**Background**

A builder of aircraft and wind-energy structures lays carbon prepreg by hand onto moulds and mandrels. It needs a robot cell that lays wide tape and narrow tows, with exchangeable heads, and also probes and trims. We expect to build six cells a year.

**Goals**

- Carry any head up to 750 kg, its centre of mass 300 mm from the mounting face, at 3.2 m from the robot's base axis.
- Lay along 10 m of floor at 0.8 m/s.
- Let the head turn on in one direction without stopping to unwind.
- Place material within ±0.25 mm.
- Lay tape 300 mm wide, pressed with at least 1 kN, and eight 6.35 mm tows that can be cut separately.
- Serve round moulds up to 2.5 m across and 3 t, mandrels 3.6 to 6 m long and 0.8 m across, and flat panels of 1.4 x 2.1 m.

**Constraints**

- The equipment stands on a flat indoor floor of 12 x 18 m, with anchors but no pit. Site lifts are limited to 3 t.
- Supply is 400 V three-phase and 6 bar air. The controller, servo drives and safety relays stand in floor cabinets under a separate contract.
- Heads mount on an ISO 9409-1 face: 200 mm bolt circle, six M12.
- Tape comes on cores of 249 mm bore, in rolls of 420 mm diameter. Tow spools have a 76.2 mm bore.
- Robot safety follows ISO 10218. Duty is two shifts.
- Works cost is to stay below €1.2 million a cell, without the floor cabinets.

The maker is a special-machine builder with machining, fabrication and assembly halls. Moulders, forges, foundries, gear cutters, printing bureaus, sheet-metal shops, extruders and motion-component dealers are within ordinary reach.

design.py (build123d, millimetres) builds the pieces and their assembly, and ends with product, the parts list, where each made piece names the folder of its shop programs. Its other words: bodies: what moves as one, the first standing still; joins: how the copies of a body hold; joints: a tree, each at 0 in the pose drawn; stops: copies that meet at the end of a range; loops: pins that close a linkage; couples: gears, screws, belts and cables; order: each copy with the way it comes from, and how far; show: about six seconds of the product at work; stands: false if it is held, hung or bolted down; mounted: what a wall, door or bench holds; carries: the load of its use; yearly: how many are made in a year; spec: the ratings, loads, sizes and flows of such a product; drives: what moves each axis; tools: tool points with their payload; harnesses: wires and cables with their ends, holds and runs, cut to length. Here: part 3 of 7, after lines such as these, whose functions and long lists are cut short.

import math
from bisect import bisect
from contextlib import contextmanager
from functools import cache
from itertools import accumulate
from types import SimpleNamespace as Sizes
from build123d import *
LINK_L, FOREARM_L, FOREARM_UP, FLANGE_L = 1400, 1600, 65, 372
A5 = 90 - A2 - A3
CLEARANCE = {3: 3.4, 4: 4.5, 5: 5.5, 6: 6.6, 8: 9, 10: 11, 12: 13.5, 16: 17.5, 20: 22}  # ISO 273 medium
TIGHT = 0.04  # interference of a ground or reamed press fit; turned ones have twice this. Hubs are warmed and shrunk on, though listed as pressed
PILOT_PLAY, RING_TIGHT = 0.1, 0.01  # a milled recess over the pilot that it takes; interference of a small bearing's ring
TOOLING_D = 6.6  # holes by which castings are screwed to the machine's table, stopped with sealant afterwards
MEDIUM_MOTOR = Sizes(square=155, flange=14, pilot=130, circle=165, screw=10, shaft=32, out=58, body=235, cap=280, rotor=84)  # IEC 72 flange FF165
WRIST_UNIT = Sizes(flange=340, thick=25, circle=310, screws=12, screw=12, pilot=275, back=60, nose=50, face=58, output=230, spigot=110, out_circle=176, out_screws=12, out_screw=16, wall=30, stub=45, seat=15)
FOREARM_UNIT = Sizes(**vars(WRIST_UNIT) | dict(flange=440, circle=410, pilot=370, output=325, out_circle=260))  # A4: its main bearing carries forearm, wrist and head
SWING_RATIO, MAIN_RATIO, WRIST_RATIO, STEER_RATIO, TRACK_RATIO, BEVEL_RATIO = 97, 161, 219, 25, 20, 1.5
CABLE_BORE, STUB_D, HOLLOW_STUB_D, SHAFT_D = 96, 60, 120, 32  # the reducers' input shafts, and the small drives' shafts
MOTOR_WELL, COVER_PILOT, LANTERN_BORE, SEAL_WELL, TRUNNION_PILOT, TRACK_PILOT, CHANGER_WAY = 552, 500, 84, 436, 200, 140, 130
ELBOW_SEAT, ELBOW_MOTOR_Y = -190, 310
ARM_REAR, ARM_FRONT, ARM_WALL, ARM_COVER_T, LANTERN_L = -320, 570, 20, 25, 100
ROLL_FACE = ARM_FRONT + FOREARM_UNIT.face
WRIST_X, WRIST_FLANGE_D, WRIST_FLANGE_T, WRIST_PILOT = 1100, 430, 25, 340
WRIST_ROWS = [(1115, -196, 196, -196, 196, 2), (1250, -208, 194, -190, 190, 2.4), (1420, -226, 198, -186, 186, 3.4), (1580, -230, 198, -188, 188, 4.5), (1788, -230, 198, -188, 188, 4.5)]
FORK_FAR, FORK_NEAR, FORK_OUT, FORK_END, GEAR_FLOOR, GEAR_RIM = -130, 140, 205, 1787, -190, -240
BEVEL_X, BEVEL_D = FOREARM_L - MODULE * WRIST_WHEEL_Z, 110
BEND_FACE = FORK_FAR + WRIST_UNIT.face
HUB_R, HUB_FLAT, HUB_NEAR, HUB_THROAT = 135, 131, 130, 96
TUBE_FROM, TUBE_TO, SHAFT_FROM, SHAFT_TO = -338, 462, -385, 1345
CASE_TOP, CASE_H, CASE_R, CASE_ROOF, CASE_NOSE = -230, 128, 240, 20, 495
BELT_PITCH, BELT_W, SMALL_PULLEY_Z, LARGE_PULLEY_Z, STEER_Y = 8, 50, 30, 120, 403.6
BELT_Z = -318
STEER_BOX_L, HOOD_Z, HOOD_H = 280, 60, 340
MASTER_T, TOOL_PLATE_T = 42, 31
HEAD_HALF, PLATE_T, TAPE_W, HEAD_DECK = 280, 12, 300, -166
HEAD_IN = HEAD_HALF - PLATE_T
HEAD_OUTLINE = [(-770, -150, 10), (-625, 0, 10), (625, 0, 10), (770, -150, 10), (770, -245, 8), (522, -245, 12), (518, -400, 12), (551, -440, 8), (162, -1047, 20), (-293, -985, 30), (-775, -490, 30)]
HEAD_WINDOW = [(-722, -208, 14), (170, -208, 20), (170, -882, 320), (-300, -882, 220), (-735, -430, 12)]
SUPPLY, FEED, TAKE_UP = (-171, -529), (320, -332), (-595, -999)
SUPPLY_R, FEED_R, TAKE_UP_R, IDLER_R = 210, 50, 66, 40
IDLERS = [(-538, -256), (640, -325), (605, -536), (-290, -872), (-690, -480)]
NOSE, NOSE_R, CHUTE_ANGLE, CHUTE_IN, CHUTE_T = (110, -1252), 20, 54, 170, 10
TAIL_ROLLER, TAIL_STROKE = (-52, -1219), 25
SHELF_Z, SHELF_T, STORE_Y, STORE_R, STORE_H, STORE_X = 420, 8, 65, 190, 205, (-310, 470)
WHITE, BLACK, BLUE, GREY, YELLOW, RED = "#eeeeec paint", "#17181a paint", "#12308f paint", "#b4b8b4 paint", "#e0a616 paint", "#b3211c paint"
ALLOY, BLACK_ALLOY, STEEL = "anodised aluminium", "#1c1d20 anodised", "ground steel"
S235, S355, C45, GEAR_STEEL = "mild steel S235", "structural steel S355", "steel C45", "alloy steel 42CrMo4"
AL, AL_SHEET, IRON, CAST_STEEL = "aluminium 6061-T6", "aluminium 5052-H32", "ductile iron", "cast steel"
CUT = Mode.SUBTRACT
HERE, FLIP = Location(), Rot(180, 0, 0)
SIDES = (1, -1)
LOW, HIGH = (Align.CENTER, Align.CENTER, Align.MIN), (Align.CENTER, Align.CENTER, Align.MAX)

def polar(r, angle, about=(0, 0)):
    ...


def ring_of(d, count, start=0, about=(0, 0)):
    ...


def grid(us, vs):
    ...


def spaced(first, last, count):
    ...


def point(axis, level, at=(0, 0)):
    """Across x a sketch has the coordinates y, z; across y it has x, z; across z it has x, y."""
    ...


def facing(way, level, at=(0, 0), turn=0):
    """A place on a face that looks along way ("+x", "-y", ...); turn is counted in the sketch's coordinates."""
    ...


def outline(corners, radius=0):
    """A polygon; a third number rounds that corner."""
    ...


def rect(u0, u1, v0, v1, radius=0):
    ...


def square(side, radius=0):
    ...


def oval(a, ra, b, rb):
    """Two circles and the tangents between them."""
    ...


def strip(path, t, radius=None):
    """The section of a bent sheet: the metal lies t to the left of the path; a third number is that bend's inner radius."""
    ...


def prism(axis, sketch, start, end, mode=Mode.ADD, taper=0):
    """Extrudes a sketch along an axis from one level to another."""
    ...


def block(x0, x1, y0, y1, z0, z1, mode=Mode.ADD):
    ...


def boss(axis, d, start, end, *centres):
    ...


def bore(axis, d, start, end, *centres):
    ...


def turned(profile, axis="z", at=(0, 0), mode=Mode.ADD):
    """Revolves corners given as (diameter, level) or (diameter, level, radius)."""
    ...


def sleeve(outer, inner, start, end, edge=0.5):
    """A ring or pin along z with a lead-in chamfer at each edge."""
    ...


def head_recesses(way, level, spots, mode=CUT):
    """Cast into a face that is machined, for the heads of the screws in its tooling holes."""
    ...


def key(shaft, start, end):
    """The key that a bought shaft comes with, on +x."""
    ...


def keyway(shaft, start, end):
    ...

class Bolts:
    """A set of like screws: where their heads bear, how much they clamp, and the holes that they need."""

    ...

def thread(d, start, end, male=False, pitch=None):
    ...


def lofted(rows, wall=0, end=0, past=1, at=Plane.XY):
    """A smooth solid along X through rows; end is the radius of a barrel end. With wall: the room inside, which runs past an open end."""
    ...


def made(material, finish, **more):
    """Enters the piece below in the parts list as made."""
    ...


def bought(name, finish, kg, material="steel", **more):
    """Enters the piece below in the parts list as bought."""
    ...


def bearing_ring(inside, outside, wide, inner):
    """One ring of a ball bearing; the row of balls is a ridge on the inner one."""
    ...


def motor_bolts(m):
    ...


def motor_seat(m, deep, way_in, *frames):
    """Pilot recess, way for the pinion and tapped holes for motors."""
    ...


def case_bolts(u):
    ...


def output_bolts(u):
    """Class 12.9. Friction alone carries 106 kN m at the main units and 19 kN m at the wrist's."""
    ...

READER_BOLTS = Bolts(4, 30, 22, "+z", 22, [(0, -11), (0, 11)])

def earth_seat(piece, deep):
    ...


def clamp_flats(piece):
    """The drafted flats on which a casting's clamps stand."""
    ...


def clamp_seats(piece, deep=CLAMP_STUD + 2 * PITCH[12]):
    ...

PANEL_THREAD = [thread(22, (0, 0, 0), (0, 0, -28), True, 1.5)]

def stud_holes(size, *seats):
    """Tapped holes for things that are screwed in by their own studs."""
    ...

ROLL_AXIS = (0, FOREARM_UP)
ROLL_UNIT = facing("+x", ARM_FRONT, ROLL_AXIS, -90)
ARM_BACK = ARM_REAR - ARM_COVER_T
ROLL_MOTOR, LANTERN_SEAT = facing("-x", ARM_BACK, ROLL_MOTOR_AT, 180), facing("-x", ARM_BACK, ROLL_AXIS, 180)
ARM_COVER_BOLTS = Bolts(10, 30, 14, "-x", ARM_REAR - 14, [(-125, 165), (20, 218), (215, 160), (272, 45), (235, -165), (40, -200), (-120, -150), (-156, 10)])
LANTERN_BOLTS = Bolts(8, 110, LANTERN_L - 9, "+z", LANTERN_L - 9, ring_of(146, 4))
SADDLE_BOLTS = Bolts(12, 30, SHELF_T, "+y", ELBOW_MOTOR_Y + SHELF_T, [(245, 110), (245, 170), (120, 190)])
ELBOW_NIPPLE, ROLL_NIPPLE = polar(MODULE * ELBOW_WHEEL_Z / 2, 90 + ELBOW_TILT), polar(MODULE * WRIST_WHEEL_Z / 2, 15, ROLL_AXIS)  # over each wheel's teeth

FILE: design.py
@made(AL, WHITE)
def make_arm_cover():
    with BuildPart() as cover:
        prism("x", rect(-174, 296, -232, 236, 130), ARM_BACK, ARM_REAR)
        motor_seat(MEDIUM_MOTOR, ARM_COVER_T, 50, ROLL_MOTOR)
        bore("x", 95, TUBE_FROM, ARM_REAR, ROLL_AXIS)
        bore("x", LANTERN_BORE, ARM_BACK, ARM_REAR, ROLL_AXIS)
        bore("x", 8, ARM_BACK, ARM_REAR, ROLL_NIPPLE)
        LANTERN_BOLTS.at(LANTERN_SEAT).tap(through=ARM_COVER_T)
        ARM_COVER_BOLTS.clear(sunk=11)
    return cover.part


@bought("grease nipple DIN 71412 A M8", "zinc steel", 0.005, threads=[thread(8, (0, 0, 0), (0, 0, -8), True)])
def make_grease_nipple():
    with BuildPart() as nipple:
        turned([(0, -8), (8, -8), (8, 3), (4.5, 6), (6.5, 7.5), (4, 10), (0, 10)])
        prism("z", outline(ring_of(11.5, 6)), 0, 3)
    return nipple.part


@made(AL, BLACK)
def make_motor_lantern():  # sets A5's motor back behind its coupling
    with BuildPart() as lantern:
        prism("z", square(164, 24), 0, LANTERN_L)
        bore("z", LANTERN_BORE, 0, LANTERN_L)
        bore("z", MEDIUM_MOTOR.pilot + PILOT_PLAY, LANTERN_L - 5, LANTERN_L)
        motor_bolts(MEDIUM_MOTOR).at(Pos(0, 0, LANTERN_L)).tap()
        LANTERN_BOLTS.clear(sunk=9)
    return lantern.part


KEY_L, KEY_DEEP = 28, 5
TUBE_KEYS, SHAFT_KEYS = (ARM_REAR + 18, TUBE_TO - 20), (SHAFT_FROM + 20, SHAFT_TO - 20)


def key_seats(d, levels):
    for level in levels:
        with BuildSketch(Plane.YZ.offset(d / 2 - KEY_DEEP)) as seat:
            with Locations((0, level)):
                SlotOverall(KEY_L, 10, rotation=90)
        extrude(seat.sketch, amount=KEY_DEEP, mode=CUT)


@bought("parallel key DIN 6885 A 10 x 8 x 28", "steel", 0.016)
def make_key():
    with BuildPart() as part:
        with BuildSketch(Plane.YZ):
            SlotOverall(KEY_L, 10, rotation=90)
        extrude(amount=8)
    return part.part


@made(C45, STEEL)
def make_roll_tube():  # A4's torque tube
    with BuildPart() as tube:
        boss("z", STUB_D, TUBE_FROM, TUBE_TO)
        bore("z", 40, TUBE_FROM, TUBE_TO)
        key_seats(STUB_D, TUBE_KEYS)
    return tube.part


@made(C45, STEEL)
def make_bend_shaft():  # A5's shaft, inside the torque tube
    with BuildPart() as shaft:
        boss("z", SHAFT_D, SHAFT_FROM, SHAFT_TO)
        key_seats(SHAFT_D, SHAFT_KEYS)
    return shaft.part


def muff(outer, shaft, long):
    with BuildPart() as part:
        sleeve(outer, shaft - TIGHT, 0, long, 1)
        keyway(shaft, 0, long)
    return part.part


@made(C45, "steel")
def make_tube_coupling():
    return muff(84, STUB_D, 72)


@made(C45, "steel")
def make_shaft_coupling():
    return muff(54, SHAFT_D, 70)


# ======================================================================== forearm and wrist (origin on A4, abreast of A3)
FOREARM_POSE = Pos(0, 0, FOREARM_UP)
WRIST = (FOREARM_L, 0)
WRIST_BOLTS = Bolts(12, 45, WRIST_FLANGE_T, "-x", WRIST_X - WRIST_FLANGE_T, ring_of(404, 16, 11.25))
BEND_UNIT = facing("+y", FORK_FAR, WRIST, 90)
BEVEL_SEAT = facing("-y", GEAR_FLOOR, (BEVEL_X, 0))
BEVEL_BOLTS = Bolts(6, 16, 5, "+z", 5, ring_of(132, 4, 45))
GEAR_LID_BOLTS = Bolts(6, 16, 6, "-y", GEAR_RIM - 6, [*(polar(154, a, WRIST) for a in (-90, -30, 30, 90)), *(polar(154, a, (BEVEL_X, 0)) for a in (90, 150, 210, 270))])
WRIST_TRUNNION = facing("+y", FORK_OUT, WRIST)
WRIST_TRUNNION_BOLTS = Bolts(8, 20, 6, "+z", 6, ring_of(262, 12, 15))
FLANGE_TOOLING, WRIST_TOOLING = [(0, 202), (0, -202)], [(1180, z) for z in (-90, -30, 30, 90)]


@cache
def forearm_outside():
    with BuildPart() as skin:
        turned([(0, ROLL_FACE - 12), (452, ROLL_FACE - 12), (452, 672, 20), (392, 790, 300), (376, 1000, 300), (376, WRIST_X - WRIST_FLANGE_T),
                (WRIST_FLANGE_D, WRIST_X - WRIST_FLANGE_T), (WRIST_FLANGE_D, WRIST_X), (0, WRIST_X)], "x")
    return skin.part


@cache
def forearm_room():
    with BuildPart() as room:
        turned([(0, ROLL_FACE + FOREARM_UNIT.wall), (416, ROLL_FACE + FOREARM_UNIT.wall, 14), (356, 790, 300), (330, 1000, 300), (326, WRIST_X + 1), (0, WRIST_X + 1)], "x")
    return room.part


@made(CAST_STEEL, WHITE)
def make_forearm():
    with BuildPart() as forearm:
        add(forearm_outside())
        add(forearm_room(), mode=CUT)
        bore("x", SEAL_WELL, ROLL_FACE - 12, ROLL_FACE)
        bore("x", FOREARM_UNIT.spigot + PILOT_PLAY, ROLL_FACE, WRIST_X)
        bore("x", WRIST_PILOT + PILOT_PLAY, WRIST_X - 8, WRIST_X)
        output_bolts(FOREARM_UNIT).at(FOREARM_POSE.inverse() * ROLL_UNIT).clear()
        WRIST_BOLTS.clear()
    return forearm.part


@bought("dust seal ring 440 x 44, TPU", "#deded8 plastic", 0.7, "TPU")
def make_scale_guard():  # shuts the gap over A4's scale
    seat = FOREARM_UNIT.flange + PILOT_PLAY
    with BuildPart() as guard:
        turned([(seat, 0), (450, 0), (450, 14), (444, 18), (450, 24), (456, 30), (456, 44), (seat, 44)])
        block(180, 240, -14, 14, 24, 44, CUT)
    return guard.part


@cache
def wrist_outside():
    with BuildPart() as skin:
        add(lofted(WRIST_ROWS, end=188))
        turned([(0, WRIST_X - 6), (WRIST_PILOT - 0.06, WRIST_X - 6), (WRIST_PILOT - 0.06, WRIST_X), (WRIST_FLANGE_D, WRIST_X), (WRIST_FLANGE_D, WRIST_X + 38, 6), (360, WRIST_X + 62), (0, WRIST_X + 62)], "x")
        prism("y", oval((BEVEL_X, 0), 168, WRIST, 168), GEAR_RIM, -60)
        turned([(0, -225), (380, -225, 12), (380, 170, 20), (320, FORK_OUT), (0, FORK_OUT)], "y", WRIST)
        clamp_flats("Wrist housing")
        block(FORK_END, FORK_END + 10, GEAR_RIM, FORK_OUT, -60, 60, CUT)  # it stands on these flats to be milled
    return skin.part


@cache
def wrist_room():
    with BuildPart() as room:
        prism("y", outline([(1452, -260), (1452, -110), (1424, -50), (1424, 50), (1452, 110), (1452, 260), (1860, 260), (1860, -260)]), FORK_FAR, FORK_NEAR)
        boss("y", WRIST_UNIT.flange + 8, FORK_FAR, FORK_FAR + 30, WRIST)
        prism("y", oval((BEVEL_X, 0), 140, WRIST, 140), GEAR_RIM - 1, GEAR_FLOOR)
        turned([(0, WRIST_X - 7), (300, WRIST_X - 7), (300, WRIST_X + 40), (336, WRIST_X + 80, 30), (330, 1404, 30), (0, 1404)], "x")
    return room.part


@made(IRON, WHITE)
def make_wrist_housing():
    with BuildPart() as wrist:
        add(wrist_outside())
        add(wrist_room(), mode=CUT)
        bore("y", WRIST_UNIT.pilot + PILOT_PLAY, GEAR_FLOOR, FORK_FAR, WRIST)
        bore("y", TRUNNION_PILOT + PILOT_PLAY, FORK_NEAR, FORK_OUT, WRIST)
        bore("y", BEVEL_D + PILOT_PLAY, GEAR_FLOOR, -150, (BEVEL_X, 0))
        bore("y", BEVEL_D + 4, -150, 60, (BEVEL_X, 0))
        for bolts in (WRIST_BOLTS, GEAR_LID_BOLTS, case_bolts(WRIST_UNIT).at(BEND_UNIT), BEVEL_BOLTS.at(BEVEL_SEAT), WRIST_TRUNNION_BOLTS.at(WRIST_TRUNNION)):
            bolts.tap()
        clamp_seats("Wrist housing")
        head_recesses("-x", WRIST_X, FLANGE_TOOLING)
        bore("x", TOOLING_D, WRIST_X, WRIST_X + 62, *FLANGE_TOOLING)
        bore("y", TOOLING_D, GEAR_RIM, FORK_OUT, *WRIST_TOOLING)
    return wrist.part


BEVEL_BOX = f"spiral bevel gearbox insert 110, {BEVEL_RATIO}:1, 80 N m"


@bought(BEVEL_BOX, "blackened steel", 8)
def make_bevel_box():
    with BuildPart() as case:
        turned([(0, GEAR_FLOOR - 50), (BEVEL_D - 4, GEAR_FLOOR - 50), (BEVEL_D - 0.04, GEAR_FLOOR - 48), (BEVEL_D - 0.04, 0), (150, 0), (150, 12), (66.1, 12), (66.1, GEAR_FLOOR + 30), (0, GEAR_FLOOR + 30)])
        bore("x", 50.1, -60, -8, (0, GEAR_FLOOR))
        bore("z", 40.1, GEAR_FLOOR + 25, GEAR_FLOOR + 31)
        BEVEL_BOLTS.clear(sunk=7)
    return case.part


@bought(BEVEL_BOX, STEEL, 3)
def make_bevel_box_output():
    with BuildPart() as shaft:
        turned([(0, GEAR_FLOOR + 26), (40, GEAR_FLOOR + 26), (40, GEAR_FLOOR + 30.2), (66, GEAR_FLOOR + 30.2), (66, 15), (60, 15), (60, 44), (58, 45), (0, 45)])
        key(STUB_D, 17, 41)
    return shaft.part


@bought(BEVEL_BOX, STEEL, 0.4)
def make_bevel_box_input():
    with BuildPart() as hub:
        sleeve(50, 32, 0, 39)
        keyway(SHAFT_D, 0, 39)
    return hub.part


@made(AL, WHITE)
def make_gear_lid():  # on the wrist's far side
    with BuildPart() as lid:
        prism("y", oval((BEVEL_X, 0), 166, WRIST, 166), GEAR_RIM - 6, GEAR_RIM)
        GEAR_LID_BOLTS.clear()
    return lid.part


@made(AL, WHITE)
def make_wrist_trunnion():
    tip = HUB_NEAR - 22 - FORK_OUT
    with BuildPart() as trunnion:
        turned([(130, tip), (168, tip), (170, tip + 1), (170, tip + 22), (184, tip + 22), (184, -22), (TRUNNION_PILOT - 0.05, -18), (TRUNNION_PILOT - 0.05, 0), (290, 0), (290, 12), (284, 15), (226, 15), (220, 9), (142, 9), (130, 3)])
        WRIST_TRUNNION_BOLTS.clear(sunk=9)
    return trunnion.part


# ======================================================================== A6 unit (origin at the wrist centre, z up)
HAND_POSE = Pos(FOREARM_L, 0, 0) * Rot(0, A5 - 90, 0)
STEER = (0, STEER_Y)
CASE_CEILING, CASE_RIM = CASE_TOP - CASE_ROOF, CASE_TOP - CASE_H
NECK_BOLTS = Bolts(12, 40, 22, "+z", CASE_TOP + 22, [polar(172, a + half) for half in (0, 180) for a in (-30, -10, 10, 30)])
RACE_BOLTS = Bolts(10, 40, 24, "-z", CASE_CEILING - 24, ring_of(270, 12, 15))
PULLEY_TOP = CASE_CEILING - 35
PULLEY_BOLTS = Bolts(10, 90, 70, "-z", PULLEY_TOP - 70, ring_of(184, 12, 15))
MASTER_BOLTS = Bolts(12, 45, 25, "-z", -25, ring_of(200, 6))  # ISO 9409-1-200-6-M12
STEER_BOX_BOLTS = Bolts(10, 30, 14, "+z", 14, ring_of(190, 4, 45))
BELT_LID_BOLTS = Bolts(6, 16, 6, "-z", CASE_RIM - 6, [*(polar(CASE_R - 9, a) for a in (10, -45, -90, -135, 170)), (70, CASE_NOSE - 9), (-70, CASE_NOSE - 9)])
SLIP_BOLTS = Bolts(5, 16, 6, "-z", CASE_CEILING - 6, ring_of(136, 4, 45))
STEER_READER, LEAD_HOLE = Rot(0, 0, 170) * Pos(174, 0, CASE_RIM), (-152, 146)
BELT_BACK, TENSIONER_D, TENSIONER_DIP = 2.3, 80, 68  # the roller bends its strand inward, so that its throw takes up 6 mm of belt
HOOD_POSTS = [(-105, 0), (105, 0)]
HOOD_TOP = HOOD_Z + HOOD_H
HOOD_BOLTS = Bolts(10, 40, 24, "+z", HOOD_TOP + 20, [(x, STEER_Y) for x, _ in HOOD_POSTS])
HUB_TOOLING = grid((-60, 60), (-160, 160))


@cache
def wrist_hub_outside():
    with BuildPart() as skin:
        for end in (BEND_FACE, HUB_NEAR):
            prism("y", outline([(-HUB_R, CASE_TOP + 10), (HUB_R, CASE_TOP + 10), (HUB_R, HUB_R, HUB_R - 1), (-HUB_R, HUB_R, HUB_R - 1)]), 0, end, taper=1.5)
        boss("z", 376, CASE_TOP, CASE_TOP + 22)
    return skin.part


def hub_throat(far=-56):  # cores the neck to walls about as thick as the eye's
    return rect(-HUB_THROAT, HUB_THROAT, far, HUB_THROAT, 30)


@cache
def wrist_hub_room():
    with BuildPart() as room:
        boss("y", 206, BEND_FACE + WRIST_UNIT.wall, HUB_NEAR + 1)
        prism("z", hub_throat(), CASE_TOP - 1, -112)
        prism("z", hub_throat(-36), -113, 0)
    return room.part

@made(IRON, WHITE)
def make_wrist_hub():
    with BuildPart() as hub:
        add(wrist_hub_outside())
        add(wrist_hub_room(), mode=CUT)
        block(-HUB_R, HUB_R, BEND_FACE, HUB_NEAR, HUB_FLAT, HUB_R, CUT)  # first datum
        bore("y", 215, HUB_NEAR - 22, HUB_NEAR)
        bore("y", WRIST_UNIT.spigot + PILOT_PLAY, BEND_FACE, 0)
        output_bolts(WRIST_UNIT).at(HAND_POSE.inverse() * BEND_UNIT).clear()
        NECK_BOLTS.clear()
        head_recesses("-z", CASE_TOP, HUB_TOOLING)
        bore("z", TOOLING_D, CASE_TOP, CASE_TOP + 22, *HUB_TOOLING)
    return hub.part


def belt_case_outline(inset=0):
    r = CASE_R - inset
    with BuildSketch() as sketch:
        with BuildLine():
            ThreePointArc(polar(r, 160), (0, -r), polar(r, 20))
            FilletPolyline(polar(r, 20), (98 - inset, CASE_NOSE - 70), (98 - inset, CASE_NOSE - inset), (inset - 98, CASE_NOSE - inset), (inset - 98, CASE_NOSE - 70), polar(r, 160), radius=16)
        make_face()
    return sketch.sketch


@made(AL, BLACK_ALLOY)
def make_belt_case():
    with BuildPart() as case:
        prism("z", belt_case_outline(), CASE_RIM, CASE_TOP)
        prism("z", belt_case_outline(18), CASE_RIM, CASE_CEILING, CUT)
        bore("z", 242, CASE_CEILING, CASE_CEILING + 1)  # clears the bearing's inner ring
        boss("z", 154, CASE_CEILING, CASE_CEILING + 1)
        bore("z", 110 + PILOT_PLAY, CASE_CEILING, CASE_TOP, (0, 0), STEER)
        for bolts in (NECK_BOLTS, RACE_BOLTS, SLIP_BOLTS, TENSIONER_BOLT.at(TENSIONER_AT), STEER_BOX_BOLTS.at(Pos(*STEER, CASE_TOP))):
            bolts.tap(through=CASE_ROOF)
        bore("z", 22, CASE_CEILING, CASE_TOP, LEAD_HOLE)
        BELT_LID_BOLTS.tap()
        clamp_seats("Belt case", CASE_ROOF)
    return case.part


@made(AL_SHEET, BLACK_ALLOY)
def make_belt_lid():
    with BuildPart() as lid:
        prism("z", belt_case_outline(), CASE_RIM - 6, CASE_RIM)
        bore("z", 242, CASE_RIM - 6, CASE_RIM)
        BELT_LID_BOLTS.clear()
        READER_BOLTS.at(STEER_READER).tap(through=6)
    return lid.part


STEER_BEARING = "bolted crossed roller bearing 160 x 295 x 35, static 173 kN"


@bought(STEER_BEARING, STEEL, 6.55, "bearing steel")
def make_steering_bearing_outer():
    with BuildPart() as ring:
        add(bearing_ring(160, 295, 35, False))
        RACE_BOLTS.at(Pos(0, 0, -PULLEY_TOP)).clear(sunk=11)
    return ring.part


@bought(STEER_BEARING, STEEL, 4.85, "bearing steel", threads=PULLEY_BOLTS.at(Pos(0, 0, -PULLEY_TOP)).threads(35))
def make_steering_bearing_inner():
    with BuildPart() as ring:
        add(bearing_ring(160, 295, 35, True))
        PULLEY_BOLTS.at(Pos(0, 0, -PULLEY_TOP)).tap(through=35)
    return ring.part


def pulley_r(teeth):
    """Over the teeth of an 8M pulley: the pitch line lies 0.686 further out."""
    return BELT_PITCH * teeth / (2 * math.pi) - 0.686


def pulley_grooves(teeth, start, end):
    with BuildSketch() as grooves:
        with PolarLocations(pulley_r(teeth) + 1, teeth):
            SlotOverall(9, 5.2)
    prism("z", grooves.sketch, start, end, CUT)


@bought("timing pulley 8M, 120 teeth, 50 wide, zero-clearance grooves, bored 224", "aluminium", 4.6, "aluminium")
def make_large_pulley():
    with BuildPart() as pulley:
        sleeve(2 * pulley_r(LARGE_PULLEY_Z), 224, -27, 27)
        pulley_grooves(LARGE_PULLEY_Z, -27, 27)
        RIM_BOLTS.at(Pos(0, 0, -BELT_Z)).clear(sunk=14)
    return pulley.part


RIM_BOLTS = Bolts(8, 50, 40, "+z", BELT_Z + 13, ring_of(256, 6))


@made(C45, "blackened steel")
def make_output_flange():  # ISO 9409-1-200-6-M12 on its underside
    with BuildPart() as flange:
        turned([(125, 1 - FLANGE_L), (127, -FLANGE_L), (236, -FLANGE_L), (238, 1 - FLANGE_L), (238, BELT_Z - 38), (280, BELT_Z - 38), (280, BELT_Z - 27), (223.85, BELT_Z - 27), (223.85, PULLEY_TOP - 6), (212, PULLEY_TOP), (127, PULLEY_TOP), (125, PULLEY_TOP - 1)])
        PULLEY_BOLTS.clear(sunk=17)
        RIM_BOLTS.tap(through=11)
        MASTER_BOLTS.at(Pos(0, 0, -FLANGE_L)).tap()
    return flange.part


@bought("timing pulley 8M, 30 teeth, 50 wide, flanged, zero-clearance grooves, bored 32 with keyway", "steel", 1.4)
def make_small_pulley():
    with BuildPart() as pulley:
        boss("z", 2 * pulley_r(SMALL_PULLEY_Z), -27, 27)
        pulley_grooves(SMALL_PULLEY_Z, -27, 27)
        for side in SIDES:
            boss("z", 84, side * 27, side * 29)
        bore("z", 32, -29, 29)
        keyway(SHAFT_D, -29, 29)
    return pulley.part


def belt_outline(out):
    """Round both pulleys and past the tension roller, that far outside the pulleys' teeth."""
    roller = TENSIONER_AT.position
    wheels = [((0, 0), pulley_r(LARGE_PULLEY_Z) + out), ((roller.X, roller.Y), out - BELT_BACK - TENSIONER_D / 2), (STEER, pulley_r(SMALL_PULLEY_Z) + out)]
    with BuildSketch() as sketch:
        with BuildLine():
            runs = []
            for (a, ra), (b, rb) in zip(wheels, wheels[1:] + wheels[:1]):
                way = math.degrees(math.atan2(b[1] - a[1], b[0] - a[0]) - math.asin((rb - ra) / math.dist(a, b)))
                runs.append(Line(polar(ra, way - 90, a), polar(rb, way - 90, b)))
            for before, after in zip(runs, runs[1:] + runs[:1]):
                TangentArc(before @ 1, after @ 0, tangent=before % 1)
        make_face()
    return sketch.sketch


@bought("timing belt 8M, 50 wide, 1464 long, carbon cord", "black rubber", 0.35, "rubber", flexible=True)
def make_belt():  # drawn without its teeth
    with BuildPart() as belt:
        for back, mode in ((BELT_BACK, Mode.ADD), (0.02, CUT)):
            prism("z", belt_outline(back), -BELT_W / 2, BELT_W / 2, mode)
    return belt.part


TENSIONER = f"eccentric belt tension roller {TENSIONER_D} x 54 on needle bearings, throw 4, on its post"
BELT_SLANT = math.degrees(math.asin((pulley_r(LARGE_PULLEY_Z) - pulley_r(SMALL_PULLEY_Z)) / STEER_Y))
TENSIONER_AT = Rot(0, 0, BELT_SLANT) * Pos(pulley_r(LARGE_PULLEY_Z) + BELT_BACK + TENSIONER_D / 2 - TENSIONER_DIP, 210, BELT_Z)
TENSIONER_BOLT = Bolts(16, 110, 90, "-z", CASE_CEILING - BELT_Z - 90, [(0, 4)])


@bought(TENSIONER, "steel", 2.3)
def make_tensioner_post():  # turned about its screw by the hexagon until each strand pulls 4 kN
    with BuildPart() as post:
        turned([(0, -32), (50, -32), (50, 27.1), (TENSIONER_D, 27.1), (TENSIONER_D, CASE_CEILING - BELT_Z), (0, CASE_CEILING - BELT_Z)])
        prism("z", outline(ring_of(63.5, 6)), -32, -27.1)
        TENSIONER_BOLT.clear(sunk=10)
    return post.part


@bought(TENSIONER, STEEL, 1.3)
def make_tensioner_roller():
    with BuildPart() as roller:
        sleeve(TENSIONER_D, 50.05, -27, 27)
    return roller.part


STEER_BOX = f"planetary gearbox 140, {STEER_RATIO}:1, 360 N m, 3 arcmin"
STEER_MOTOR = Pos(0, 0, STEER_BOX_L) * Rot(0, 0, 180)
POST_THREADS = [thread(12, (*at, STEER_BOX_L), (*at, STEER_BOX_L - 22)) for at in HOOD_POSTS]


def motor_socket(seat):
    """Room in a bought gearbox for a medium motor's pilot and for the input hub."""
    with Locations(seat):
        Cylinder(MEDIUM_MOTOR.pilot / 2, 5, align=HIGH, mode=CUT)
        Cylinder(28.05, 70, align=HIGH, mode=CUT)
    motor_bolts(MEDIUM_MOTOR).at(seat).tap()


def input_hub():
    with BuildPart() as hub:
        sleeve(56, 32, -69.8, -28)
        keyway(SHAFT_D, -70, -28)
    return hub.part


@bought(STEER_BOX, "aluminium", 14, threads=motor_bolts(MEDIUM_MOTOR).at(STEER_MOTOR).threads() + POST_THREADS)
def make_steering_gearbox():
    with BuildPart() as case:
        prism("z", square(168, 12), 0, 14)
        turned([(0, -16), (109.95, -16), (109.95, 0), (150, 0), (150, 40), (166, 42), (166, 62), (142, 66), (142, 180), (0, 180)])
        prism("z", outline(ring_of(166, 8, 22.5)), 165, STEER_BOX_L - 30)
        prism("z", rect(-122, 122, -80, 80, 30), STEER_BOX_L - 30, STEER_BOX_L)
        motor_socket(STEER_MOTOR)
        bore("z", 50.1, -16, STEER_BOX_L - 60)
        bore("z", 12, STEER_BOX_L - 22, STEER_BOX_L, *HOOD_POSTS)
        STEER_BOX_BOLTS.clear()
    return case.part


@bought(STEER_BOX, STEEL, 4)
def make_steering_gearbox_output():
    level = BELT_Z - CASE_TOP
    with BuildPart() as shaft:
        sleeve(32, 0, level - 29, 0, 1)
        boss("z", 50, level + 29, STEER_BOX_L - 70)
        boss("z", 31.8, STEER_BOX_L - 70, STEER_BOX_L - 60)
        key(SHAFT_D, level - 25, level + 25)
    return shaft.part


@bought(STEER_BOX, STEEL, 0.5)
def make_steering_gearbox_input():
    return input_hub()


POST_L = HOOD_TOP - 4 - CASE_TOP - STEER_BOX_L


@made(C45, "steel", threads=[thread(12, (0, 0, -3), (0, 0, -18), True)])
def make_hood_post():
    with BuildPart() as post:
        turned([(0, -18), (10, -18), (12, -17), (12, -3), (9.4, -3), (9.4, 0), (30, 0), (30, POST_L), (0, POST_L)])
        bore("z", 10, POST_L - HOOD_BOLTS.depth, POST_L)
    return post.part


@made("PA12", "black plastic")
def make_motor_hood():
    with BuildPart() as hood:
        for wall, mode in ((0, Mode.ADD), (4, CUT)):
            with BuildPart(mode=mode) as shape:
                for level, wide, deep in ((0, 336, 270), (HOOD_H - wall, 296, 256)):
                    with BuildSketch(Plane.XY.offset(level)):
                        RectangleRounded(wide - 2 * wall, deep - 2 * wall, 85 - wall)
                loft()
                fillet(shape.edges().group_by(Axis.Z)[-1], 28 - wall)
        bore("z", 11, HOOD_H - 4, HOOD_H, *HOOD_POSTS)
    return hood.part


@made(AL, BLACK_ALLOY)
def make_conduit_plate():
    with BuildPart() as plate:
        prism("z", outline([(125, STEER_Y - 40), (125, STEER_Y + 180), (-245, STEER_Y + 180), (-245, STEER_Y + 90), (-125, STEER_Y - 40)], 20), HOOD_TOP, HOOD_TOP + 20)
        HOOD_BOLTS.clear()
        clamp_seats("Conduit plate", 20)
    return plate.part


CHANGER = "tool changer 260, 1000 kg, air-driven ball lock that stays shut without air, with power, bus and air contacts"
TOOL_BOLTS = Bolts(12, 45, 25, "-z", -25, ring_of(200, 6, 30))


@bought(CHANGER, BLACK_ALLOY, 11)
def make_changer_master():
    with BuildPart() as master:
        turned([(0, 0), (260, 0), (260, -MASTER_T, 3), (120, -MASTER_T), (120, -MASTER_T - 20), (112, -MASTER_T - 24), (0, -MASTER_T - 24)])
        sleeve(124.95, 70, -1, 6)
        MASTER_BOLTS.clear(sunk=MASTER_T - 25)
    return master.part


@bought(CHANGER, "steel", 7, threads=TOOL_BOLTS.threads())
def make_changer_plate():
    with BuildPart() as plate:
        turned([(0, 0), (260, 0), (260, TOOL_PLATE_T, 3), (120, TOOL_PLATE_T), (120, 6), (0, 6)])
        TOOL_BOLTS.tap()
    return plate.part


SLIP_RING = "nested slip ring and air union 110: 5 x 25 A 400 V, 8 signal ways, two air ways"


@bought(SLIP_RING, "aluminium", 3.2, "aluminium")
def make_slip_ring():
    with BuildPart() as stator:
        turned([(0, -190), (104, -190), (104, CASE_TOP), (109.9, CASE_TOP - 2), (109.9, CASE_CEILING), (152, CASE_CEILING), (152, CASE_CEILING - 6), (110, CASE_CEILING - 6), (110, -350), (70.1, -350), (70.1, -205), (0, -205)])
        SLIP_BOLTS.clear()
    return stator.part


@bought(SLIP_RING, "brass", 1.8, "brass")
def make_slip_ring_rotor():
    with BuildPart() as rotor:
        sleeve(70, 24, -FLANGE_L, -205.2)
    return rotor.part


# ======================================================================== conduit housing
STORE_TOP = SHELF_Z + STORE_H
VALVE_BOX_BOLTS = Bolts(6, 16, SHELF_T, "-y", ELBOW_MOTOR_Y, [(330, 240), (450, 240)])


@made(S235, BLACK)
def make_dress_saddle():
    outer = ELBOW_MOTOR_Y + SHELF_T
    with BuildPart() as saddle:
        prism("x", strip([(outer, 85), (outer, SHELF_Z), (STORE_Y - STORE_R - 12, SHELF_Z)], SHELF_T), -665, 490)
        prism("y", outline([(-670, 80), (205, 80), (205, 160, 20), (85, 160, 20), (40, 255, 20), (-290, 255, 20), (-340, 185, 20), (-670, 175)]), outer - 20, outer + 1, CUT)
        prism("y", outline([(-670, 350), (-520, 350, 10), (-520, 430), (-670, 430)]), -200, outer + 1, CUT)
        prism("y", rect(-140, 165, 272, 325, 20), outer - 20, outer + 1, CUT)
        SADDLE_BOLTS.clear()
        VALVE_BOX_BOLTS.clear()
        clamp_seats("Dress saddle", SHELF_T)
    return saddle.part


def store_outline(r):
    with BuildSketch() as sketch:
        with BuildLine():
            end = CenterArc((STORE_X[0], STORE_Y), r, 90, 180)
            Polyline(end @ 0, (STORE_X[1], STORE_Y + r), (STORE_X[1], STORE_Y - r), end @ 1)
        make_face()
    return sketch.sketch


@made(S235, BLACK)
def make_store_wall():
    with BuildPart() as wall:
        prism("z", store_outline(STORE_R), SHELF_Z, STORE_TOP)
        prism("z", store_outline(STORE_R - 3), SHELF_Z, STORE_TOP, CUT)
        prism("y", rect(60, 330, SHELF_Z + 40, SHELF_Z + 62, 5), STORE_Y, STORE_Y + STORE_R + 1, CUT)  # sight slot
    return wall.part


@made(S235, BLACK)
def make_store_roof():
    with BuildPart() as roof:
        prism("z", store_outline(STORE_R + 5), STORE_TOP, STORE_TOP + 3)
    return roof.part


@bought("air preparation and changer valve box 24 V 0.2 A", "black plastic", 3, "aluminium", threads=VALVE_BOX_BOLTS.threads())
def make_valve_box():
    outer = ELBOW_MOTOR_Y + SHELF_T
    with BuildPart() as box:
        prism("y", rect(275, 485, 105, 275, 12), outer, outer + 70)
        fillet(box.edges().group_by(Axis.Y)[-1], 6)
        boss("y", 44, outer + 70, outer + 92, (330, 225), (430, 225))
        VALVE_BOX_BOLTS.tap()
    return box.part


# ======================================================================== tape head
def side_bolts(size, length, spots, grip=PLATE_T):
    """Screws through the front plate and through the rear plate."""
    return [Bolts(size, length, grip, way, side * HEAD_HALF, spots) for way, side in (("-y", -1), ("+y", 1))]


CHUTE = Pos(point("y", 0, NOSE)) * Rot(0, -CHUTE_ANGLE, 0)  # x runs up the chute from the shoe's nose, z into the head
CHUTE_EARS = [(270, 130), (720, 152)]
SPACERS = [(440, -520), (-120, -950), (-745, -300)]
TOP_BOLTS = side_bolts(8, 30, [(x, -12.5) for x in spaced(-210, 210, 7)])
DECK_BOLTS = side_bolts(5, 25, [(x, HEAD_DECK - 5) for x in spaced(-600, 240, 8)])
SPACER_BOLTS = side_bolts(8, 30, SPACERS)
CHUTE_BOLTS = side_bolts(8, 110, [((CHUTE * Pos(u, 0, v)).position.X, (CHUTE * Pos(u, 0, v)).position.Z) for u, v in CHUTE_EARS], HEAD_HALF - CHUTE_IN - CHUTE_T)
CYLINDER_BOLTS = side_bolts(8, 30, [(TAIL_ROLLER[0] + x, -985) for x in (-25, 45)])
IDLER_BOLTS = side_bolts(10, 30, IDLERS)[1]
REEL_BOLTS, REEL_WAY = Bolts(8, 20, 10, "+z", 10, ring_of(130, 4, 45)), 81  # a gearmotor is lined up within this hole, then screwed fast
REELS = [facing("+y", HEAD_HALF, at, turn) for at, turn in ((SUPPLY, 90), (FEED, 0), (TAKE_UP, 90))]
LID_BOLTS = Bolts(5, 16, 2, "+z", 2, grid((320, 580), (PLATE_T / 2 - HEAD_HALF, HEAD_HALF - PLATE_T / 2)))
GRILLE = (350, 560, -120, 120)
SCREEN_SEAT, VALVES_SEAT = facing("-y", -HEAD_HALF, (455, -135)), facing("-y", -HEAD_HALF, (-165, -1020), -8)
SCREEN_BOLTS = Bolts(5, 25, PLATE_T, "-z", -PLATE_T, grid((-130, 130), (70,)))
VALVES_BOLTS = Bolts(5, 16, 6, "+z", 6, grid((-95, 20), (28,)))
GAUGES = [(x, -87) for x in (-595, -545, -495, 101, 190)]
LATCHES = [facing("-y", -HEAD_HALF, (side * 682, -130), 90 - side * 45) for side in SIDES]
DOCKS = [facing("-y", -HEAD_HALF, at) for at in ((-735, -492), (728, -205))]
FITTING_BOLT, GUIDE_BOLT, JOURNAL_BOLT = Bolts(6, 16, 6, "+z", 6), Bolts(6, 25, 12, "+z", 12), Bolts(8, 16, 2, "+z", 2)
DOCK_BOLT = Bolts(10, 30, PLATE_T, "-z", -PLATE_T)
STALK_SEAT = facing("-y", -HEAD_HALF, (-640, -600))
ANVIL_BOLTS = [Bolts(6, 25, CHUTE_T, way, side * (CHUTE_IN + CHUTE_T), [(u, 6.1 - NOSE_R) for u in (190, 470, 750)]) for way, side in (("-y", -1), ("+y", 1))]
SHOE_RODS = [(50, 18), (110, 18)]
SHOE_BOLTS = [Bolts(8, 30, CHUTE_T, way, side * (CHUTE_IN + CHUTE_T), SHOE_RODS) for way, side in (("-y", -1), ("+y", 1))]
SLIDE_U, KNIFE_U, RAIL_EDGE = 445, 603, -40
SLIDE_BOLTS = Bolts(5, 25, 12, "-z", RAIL_EDGE - 12, grid((SLIDE_U - 22, SLIDE_U + 22), (-CHUTE_IN - CHUTE_T / 2, CHUTE_IN + CHUTE_T / 2)))
KNIFE_BOLTS = Bolts(8, 30, 16, "-z", -141, grid((SLIDE_U,), (-30, 30)))
BOARD_AT, BOARD_W, BOARD_H = (-430, -130), 100, 70
BOARD_HOLES = grid((5 - BOARD_W / 2, BOARD_W / 2 - 5), (5 - BOARD_H / 2, BOARD_H / 2 - 5))
BOARD_PLUGS = {"J1": (-24, 27), "J2": (22, 27), "J3": (22, -28)}
DECK_HOLE = (190, -215, HEAD_DECK)
DECK_UNITS = {"Head supply": (-430, 110), "Head controller": (430, 60), "Air manifold": (-80, -35)}
UNIT_BOLTS = Bolts(5, 16, 6, "+z", 6, [(-118, 0), (118, 0)])


def head_plate_holes(side):
    for bolts in (TOP_BOLTS, DECK_BOLTS, SPACER_BOLTS, CHUTE_BOLTS, CYLINDER_BOLTS):
        bolts[side].clear()
    LID_BOLTS.at(HERE, Rot(0, 0, 180)).tap()


@made(AL, ALLOY)
def make_front_plate():
    with BuildPart() as plate:
        prism("y", outline(HEAD_OUTLINE), -HEAD_HALF, -HEAD_IN)
        prism("y", outline(HEAD_WINDOW), -HEAD_HALF, -HEAD_IN, CUT)
        prism("y", oval((190, -795), 22, (190, -845), 22), -HEAD_HALF, -HEAD_IN, CUT)
        bore("y", 35, -HEAD_HALF, -HEAD_IN, FEED)
        bore("y", 22.3, -HEAD_HALF, -HEAD_IN, *GAUGES)
        bore("y", 40, -HEAD_HALF, -HEAD_IN, (455, -100))  # behind the screen
        bore("y", 7, -HEAD_HALF, -HEAD_IN, *ring_of(130, 8, 20, FEED))
        head_plate_holes(0)
        for bolts in (SCREEN_BOLTS.at(SCREEN_SEAT), DOCK_BOLT.at(*DOCKS)):
            bolts.clear()
        for bolts in (VALVES_BOLTS.at(VALVES_SEAT), FITTING_BOLT.at(*LATCHES, STALK_SEAT)):
            bolts.tap(through=PLATE_T)
        clamp_seats("Front plate", PLATE_T)
    return plate.part


@made(AL, ALLOY)
def make_rear_plate():  # carries the reels and rollers
    with BuildPart() as plate:
        prism("y", outline([*HEAD_OUTLINE[:4], (770, -260, 30), (660, -560, 60), (162, -1047, 20), (-330, -985, 60), (-680, -1110, 60), (-775, -490, 30)]), HEAD_IN, HEAD_HALF)
        for corners in ([(-715, -215), (-610, -215), (-715, -330)], [(-600, -320), (-600, -430), (-700, -410)], [(-650, -620), (-420, -850), (-620, -880)], [(60, -560), (330, -560), (100, -860)]):
            prism("y", outline(corners, 14), HEAD_IN, HEAD_HALF, CUT)
        bore("y", REEL_WAY, HEAD_IN, HEAD_HALF, SUPPLY, FEED, TAKE_UP)
        bore("y", 60, HEAD_IN, HEAD_HALF, (-90, -100))
        head_plate_holes(1)
        IDLER_BOLTS.clear()
        REEL_BOLTS.at(*REELS).tap(through=PLATE_T)
        clamp_seats("Rear plate", PLATE_T)
    return plate.part


@made(AL, BLACK_ALLOY)
def make_head_top():
    with BuildPart() as top:
        block(-230, 230, -HEAD_IN, HEAD_IN, -25, 0)
        bore("z", CHANGER_WAY, -25, 0)
        TOOL_BOLTS.clear()
        for bolts in TOP_BOLTS:
            bolts.tap()
    return top.part


@made(AL, ALLOY)
def make_head_deck():
    with BuildPart() as deck:
        block(-750, 750, -HEAD_IN, HEAD_IN, HEAD_DECK - 10, HEAD_DECK)
        bore("z", 50, HEAD_DECK - 10, HEAD_DECK, DECK_HOLE[:2])
        bore("z", 3, HEAD_DECK - 10, HEAD_DECK, *[(BOARD_AT[0] + x, BOARD_AT[1] + y) for x, y in BOARD_HOLES])
        UNIT_BOLTS.at(*[Pos(*at, HEAD_DECK) for at in DECK_UNITS.values()]).tap(through=10)
        earth_seat("Head deck", 10)
        for bolts in DECK_BOLTS:
            bolts.tap()
    return deck.part


def tie_rod(d, half, size, deep):
    with BuildPart() as rod:
        sleeve(d, 0, -half, half)
        for side in SIDES:
            bore("z", size, side * half, side * (half - deep))
    return rod.part


@made(AL, ALLOY)
def make_head_spacer():
    return tie_rod(30, HEAD_IN, 8, 22)


@made(AL_SHEET, WHITE)
def make_head_lid():
    with BuildPart() as lid:
        prism("y", strip([(272, 0), (625, 0), (770, -150)], 2, 6), -HEAD_HALF - 6, HEAD_HALF + 6)
        prism("z", rect(*GRILLE, 4), 0, 2, CUT)
        LID_BOLTS.clear()
    return lid.part


@bought("filter grille 230 x 260", "#3a3a3c plastic", 0.25, "ABS")
def make_grille():
    x0, x1, y0, y1 = GRILLE
    with BuildPart() as grille:
        prism("z", rect(x0 - 10, x1 + 10, y0 - 10, y1 + 10, 6), 2, 7)
        prism("z", rect(x0 + 0.2, x1 - 0.2, y0 + 0.2, y1 - 0.2, 4), -6, 2)
        with Locations(*[((x0 + x1) / 2, y, 0) for y in spaced(y0 + 12, y1 - 12, 16)]):
            Box(x1 - x0 - 20, 6, 20, mode=CUT)
    return grille.part


SCREEN = "touch panel 10 inch, 24 V 0.6 A, in its housing"


@bought(SCREEN, "#d5d6d2 plastic", 2.2, "aluminium", threads=SCREEN_BOLTS.threads())
def make_screen_housing():
    with BuildPart() as housing:
        prism("z", rect(-163, 163, -102, 102, 8), 0, 42)
        prism("z", rect(-135, 135, -88, 88), 36, 42, CUT)
        SCREEN_BOLTS.tap()
    return housing.part


@bought(SCREEN, "#41464b plastic", 0.3, "PC")
def make_screen_bezel():
    with BuildPart() as bezel:
        block(-135, 135, -88, 88, 36, 45)
        block(-106, 106, -58, 68, 36, 45, CUT)
    return bezel.part


@bought(SCREEN, "#9fd0f5 plastic", 0.2, "glass")
def make_screen():
    with BuildPart() as glass:
        block(-104.5, 104.5, -56.5, 66.5, 36, 44)
    return glass.part


@bought("panel air gauge 40", "chrome", 0.08, threads=PANEL_THREAD)
def make_panel_gauge():
    with BuildPart() as gauge:
        turned([(0, -30), (22, -30), (22, 0), (42, 0), (40, 16), (32, 16), (32, 13), (0, 13)])
    return gauge.part


@bought("rubber draw latch 70", "black plastic", 0.04, "PA6")
def make_lid_latch():
    with BuildPart() as latch:
        prism("z", oval((-12, 0), 15, (38, 0), 9), 0, 16)
        FITTING_BOLT.clear(sunk=10)
    return latch.part


@made(AL, "aluminium")
def make_dock_block():  # the head is parked by these on a rest of its own
    with BuildPart() as dock:
        prism("z", square(50), 0, 50)
        DOCK_BOLT.tap()
    return dock.part


@made(AL, BLACK_ALLOY)
def make_sensor_stalk():
    with BuildPart() as stalk:
        prism("z", outline([(22, 18), (-22, 22), (-62, -70), (-104, -300), (-128, -312), (-124, -352), (-84, -352), (-84, -300), (-42, -76), (14, -24)], 5), 0, 6)
        bore("z", 22.3, 0, 6, (-105, -330))
        FITTING_BOLT.clear()
    return stalk.part


@bought("ultrasonic roll diameter sensor M22 on a stem, 24 V 0.03 A, side-looking, 20 to 150 mm", "black plastic", 0.2, "brass", threads=PANEL_THREAD)
def make_roll_sensor():  # its head lies over the middle of the paper, where that runs onto its roll, and looks along +x
    with BuildPart() as sensor:
        turned([(0, -30), (22, -30), (22, 0), (28, 0), (28, 6), (18, 6), (18, HEAD_HALF + 12), (0, HEAD_HALF + 12)])
        boss("x", 14, 0, 12, (0, HEAD_HALF))
    return sensor.part


# ---- Reels and rollers: z runs from the rear plate's outer face away from the head, so the tape lies about z = -HEAD_HALF
REEL_DRIVE = "integrated servo gearmotor 48 V 400 W, 10:1 planetary, 12 N m, peak 36 N m, 300 rpm"
HUB_D, HUB_FROM, HUB_TO = 70, -62, -18
ROLL_FROM, ROLL_TO = -HEAD_HALF - TAPE_W / 2, TAPE_W / 2 - HEAD_HALF
REEL_END, AXLE_END = ROLL_FROM - 12, ROLL_FROM - 10.2
REEL_SOCKET = Vector(0, 66, 170)


@bought(REEL_DRIVE, BLACK, 4.6)
def make_reel_drive():
    with BuildPart() as case:
        prism("z", square(116, 10), 0, 10)
        turned([(0, -8), (79.9, -8), (79.9, 0), (100, 0), (100, 85), (0, 85)])
        prism("z", square(84, 16), 85, 200)
        boss("y", 24, 40, REEL_SOCKET.Y, (0, REEL_SOCKET.Z))
        bore("z", 40.1, -8, 70)
        REEL_BOLTS.clear()
    return case.part


@bought(REEL_DRIVE, STEEL, 1.1)
def make_reel_drive_shaft():
    with BuildPart() as shaft:
        sleeve(32, 0, HUB_FROM, 0, 1)
        boss("z", 40, HUB_TO, 69.8)
        key(SHAFT_D, HUB_FROM + 4, HUB_TO - 4)
    return shaft.part


@made(C45, "steel")
def make_reel_hub():
    return muff(HUB_D + 2 * TIGHT, SHAFT_D, HUB_TO - HUB_FROM)


# A knob squeezes each core against a shoulder. 2.5 kN by hand hold 190 N m at the supply roll, five times the drive's peak.
CHUCK_D, CHUCK_FLANGE, CHUCK_FLOOR, CLAMP_END = 220, 264, -215, REEL_END - 12
JAW_BOLTS = Bolts(6, 16, 6, "+x", CHUCK_D / 2 + 6, [(0, ROLL_FROM + 40), (0, ROLL_TO - 40)])
JAWS = [Rot(0, 0, 60 * k) for k in range(6)]


@made(AL, "aluminium")
def make_supply_chuck():
    with BuildPart() as chuck:
        turned([(HUB_D, HUB_TO), (120, HUB_TO), (120, -90), (CHUCK_FLANGE, ROLL_TO + 10), (CHUCK_FLANGE, ROLL_TO), (CHUCK_D, ROLL_TO), (CHUCK_D, REEL_END),
                (CHUCK_D - 24, REEL_END), (CHUCK_D - 24, CHUCK_FLOOR), (0, CHUCK_FLOOR), (0, HUB_FROM - 2), (HUB_D, HUB_FROM - 2)])
        stud_holes(12, facing("-z", CHUCK_FLOOR))
        JAW_BOLTS.at(*JAWS).tap(through=13)
    return chuck.part


@made(AL, "aluminium")
def make_chuck_jaw():
    with BuildPart() as jaw:
        block(CHUCK_D / 2, CHUCK_D / 2 + 12, -25, 25, ROLL_FROM - 8, ROLL_TO)
        JAW_BOLTS.clear(sunk=6)
    return jaw.part


@made(AL, "aluminium")
def make_chuck_face():
    with BuildPart() as cup:
        turned([(17.5, CLAMP_END), (CHUCK_FLANGE - 4, CLAMP_END), (CHUCK_FLANGE, CLAMP_END + 2), (CHUCK_FLANGE, ROLL_FROM), (251, ROLL_FROM), (251, REEL_END - 2), (17.5, REEL_END - 2)])
    return cup.part


@made(C45, "steel", threads=[thread(12, (0, 0, -3), (0, 0, -18), True)])
def make_chuck_spindle():
    long = CHUCK_FLOOR - REEL_END
    with BuildPart() as spindle:
        turned([(0, -18), (10, -18), (12, -17), (12, -3), (9.4, -3), (9.4, 0), (30, 0), (30, long), (0, long)])
        bore("z", 12, long - 26, long)
    return spindle.part


KNOB_STUD = [thread(12, (0, 0, 0), (0, 0, 30), True)]


def hand_knob(d):
    with BuildPart() as knob:
        turned([(0, 30), (12, 30), (12, 0), (d, 0), (d, -20, 6), (0, -20)])
        bore("z", d / 4, -20, -5, *ring_of(d * 9 / 8, 8))
    return knob.part


@bought("hand knob 112 with stud M12 x 30 and locking patch", "black plastic", 0.2, "PA6-GF30", threads=KNOB_STUD)
def make_reel_knob():
    return hand_knob(112)


@bought("roll of carbon prepreg tape 300 wide on its core", "#4a4238 plastic", 38, "card", prop=True)
def make_tape_roll():
    with BuildPart() as roll:
        sleeve(2 * SUPPLY_R, 2 * math.hypot(CHUCK_D / 2 + 12, 25), ROLL_FROM, ROLL_TO)
    return roll.part


@made(AL, BLACK_ALLOY)
def make_paper_reel():
    with BuildPart() as reel:
        turned([(HUB_D, HUB_TO), (112, HUB_TO), (112, ROLL_TO), (100, ROLL_TO), (100, ROLL_FROM + 4), (96, ROLL_FROM + 2), (0, ROLL_FROM + 2), (0, HUB_FROM - 2), (HUB_D, HUB_FROM - 2)])
        bore("z", 12, ROLL_FROM, ROLL_FROM + 35)
    return reel.part


@bought("backing paper, wound up", "#7a5a36 plastic", 1.5, "card", prop=True)
def make_paper_roll():
    with BuildPart() as roll:
        sleeve(2 * TAKE_UP_R, 100, ROLL_FROM, ROLL_TO)
    return roll.part


@made(AL, BLACK_ALLOY)
def make_feed_roller():
    end = -2 * HEAD_HALF
    with BuildPart() as roller:
        turned([(HUB_D, HUB_TO), (2 * FEED_R, HUB_TO), (2 * FEED_R, end + 24), (22, end + 24), (22, end + 11), (17, end + 11), (17, end + 1), (15, end), (0, end), (0, HUB_FROM - 2), (HUB_D, HUB_FROM - 2)])
        bore("z", 8, end, end + JOURNAL_BOLT.depth)
    return roller.part


@made(C45, "steel")
def make_idler_axle():
    with BuildPart() as axle:
        turned([(0, -PLATE_T), (44, -PLATE_T), (44, ROLL_TO + 10), (32, ROLL_TO + 10), (32, AXLE_END + 1), (30, AXLE_END), (0, AXLE_END)])
        bore("z", 10, -PLATE_T - IDLER_BOLTS.depth, -PLATE_T)
        bore("z", 6, AXLE_END, AXLE_END + GUIDE_BOLT.depth)
    return axle.part


@made(S235, "blackened steel")
def make_axle_washer():  # keeps an idler on
    with BuildPart() as washer:
        boss("z", 40, 0, 6)
        FITTING_BOLT.clear()
    return washer.part


@bought("large washer ISO 7093, 8.4 x 24 x 2", "zinc steel", 0.006)
def make_journal_washer():
    with BuildPart() as washer:
        boss("z", 24, 0, 2)
        bore("z", 8.4, 0, 2)
    return washer.part


@made(AL, "aluminium")
def make_idler():
    low, high, seat = ROLL_FROM - 10, ROLL_TO + 10, 58 - 2 * RING_TIGHT
    with BuildPart() as roller:
        turned([(seat, low), (2 * IDLER_R, low), (2 * IDLER_R, high), (seat, high), (seat, high - 13), (52, high - 13), (52, low + 13), (seat, low + 13)])
    return roller.part


@made(AL, YELLOW)
def make_edge_guide():
    with BuildPart() as guide:
        prism("z", outline([(-25, 25), (45, 48), (130, 15), (35, -125), (-25, -80)], 8), 0, 6)
        FITTING_BOLT.clear()
    return guide.part


# The tape's way, as centres and radii; a negative radius is passed clockwise.
TAPE_PATH = [(SUPPLY, -SUPPLY_R), (IDLERS[0], -IDLER_R), (FEED, FEED_R), (IDLERS[1], -IDLER_R), (IDLERS[2], -IDLER_R), (NOSE, -NOSE_R), (IDLERS[3], -IDLER_R), (IDLERS[4], IDLER_R), (TAKE_UP, TAKE_UP_R)]


@bought("prepreg tape on its backing paper, as threaded", "#6b5134 plastic", 0.5, "card", prop=True, flexible=True)
def make_tape():
    with BuildPart() as tape:
        with BuildSketch(Plane.XZ):
            with BuildLine():
                ends = []
                for left in (0, 0.4):
                    wheels = [(centre, r + (0.42 - left if r > 0 else -0.02 - left)) for centre, r in TAPE_PATH]
                    runs = []
                    for (a, ra), (b, rb) in zip(wheels, wheels[1:]):
                        way = math.degrees(math.atan2(b[1] - a[1], b[0] - a[0]) - math.asin((rb - ra) / math.dist(a, b)))
                        runs.append(Line(polar(ra, way - 90, a), polar(rb, way - 90, b)))
                    for before, after in zip(runs, runs[1:]):
                        TangentArc(before @ 1, after @ 0, tangent=before % 1)
                    ends.append((runs[0] @ 0, runs[-1] @ 1))
                for a, b in zip(*ends):
                    Line(a, b)
            make_face()
        extrude(amount=TAPE_W / 2, both=True)
    return tape.part


# ---- Chute, shoe, cutter and tail roller
@made(AL, YELLOW)
def make_chute_rail():
    ears = [corner for u, v in CHUTE_EARS[::-1] for corner in ((u + 20, 36, 6), (u + 20, v + 20, 14), (u - 20, v + 20, 14), (u - 20, 36, 6))]
    with BuildPart() as rail:
        prism("y", outline([(28, RAIL_EDGE, 8), (845, RAIL_EDGE, 8), (845, 36, 8), *ears, (28, 36, 8)]), 0, CHUTE_T)
        for u in (150, 225, 270, 315, 360, 405):
            prism("y", rect(u - 10, u + 10, -28, 10, 4), 0, CHUTE_T, CUT)
        for u in (*range(520, 730, 26), 780, 806):
            prism("y", rect(u - 5, u + 5, -22, 22, 4), 0, CHUTE_T, CUT)
        bore("y", 8, 0, CHUTE_T, *CHUTE_EARS)
        for bolts in (ANVIL_BOLTS[1], SHOE_BOLTS[1]):
            bolts.at(Pos(0, -CHUTE_IN, 0)).clear()
        SLIDE_BOLTS.at(Pos(0, -CHUTE_IN, 0)).tap()
    return rail.part


@made(AL, ALLOY)
def make_chute_post():
    with BuildPart() as post:
        sleeve(28, 0, 0, HEAD_IN - CHUTE_IN - CHUTE_T)
        bore("z", CLEARANCE[8], 0, HEAD_IN)
    return post.part


@made(AL, BLACK_ALLOY)
def make_anvil():
    with BuildPart() as anvil:
        block(145, 790, -CHUTE_IN, CHUTE_IN, 0.1 - NOSE_R, 12.1 - NOSE_R)
        for bolts in ANVIL_BOLTS:
            bolts.tap()
    return anvil.part


SHOE_W = CHUTE_IN / 2


@made("PTFE", "#cfc8b4 plastic")
def make_shoe_segment():
    with BuildPart() as shoe:
        prism("y", outline([(-23.8, -NOSE_R, NOSE_R), (140, -NOSE_R, 3), (140, 50, 10), (40, 100, 10), (-2.6, 100, 6)]), 0, SHOE_W)
        bore("y", 17, 0, SHOE_W, *SHOE_RODS)
    return shoe.part


@made(C45, "steel")
def make_shoe_rod():
    return tie_rod(17, CHUTE_IN, 8, 24)


CROSS_SLIDE = "ball screw linear module, stroke 300, with integrated servo 48 V 100 W, 400 N"
KNIFE = "ultrasonic knife 30 kHz 48 V 200 W in a servo rotary head, 3 N m, with a 3 mm solenoid plunge, 60 N, and a micrometer depth stop"
PLUNGE = 3  # ends 0.1 short of the back of the paper, which stays whole


@bought(CROSS_SLIDE, "aluminium", 3.8, "aluminium")
def make_cross_slide():
    with BuildPart() as module:
        prism("y", rect(SLIDE_U - 35, SLIDE_U + 35, -105, RAIL_EDGE, 4), -215, 215)
        prism("y", rect(SLIDE_U - 44, SLIDE_U + 44, -118, RAIL_EDGE, 8), 200, 310)
        prism("y", rect(SLIDE_U - 44, SLIDE_U + 44, -118, RAIL_EDGE, 8), -215, -200)
        SLIDE_BOLTS.clear(sunk=60)
    return module.part
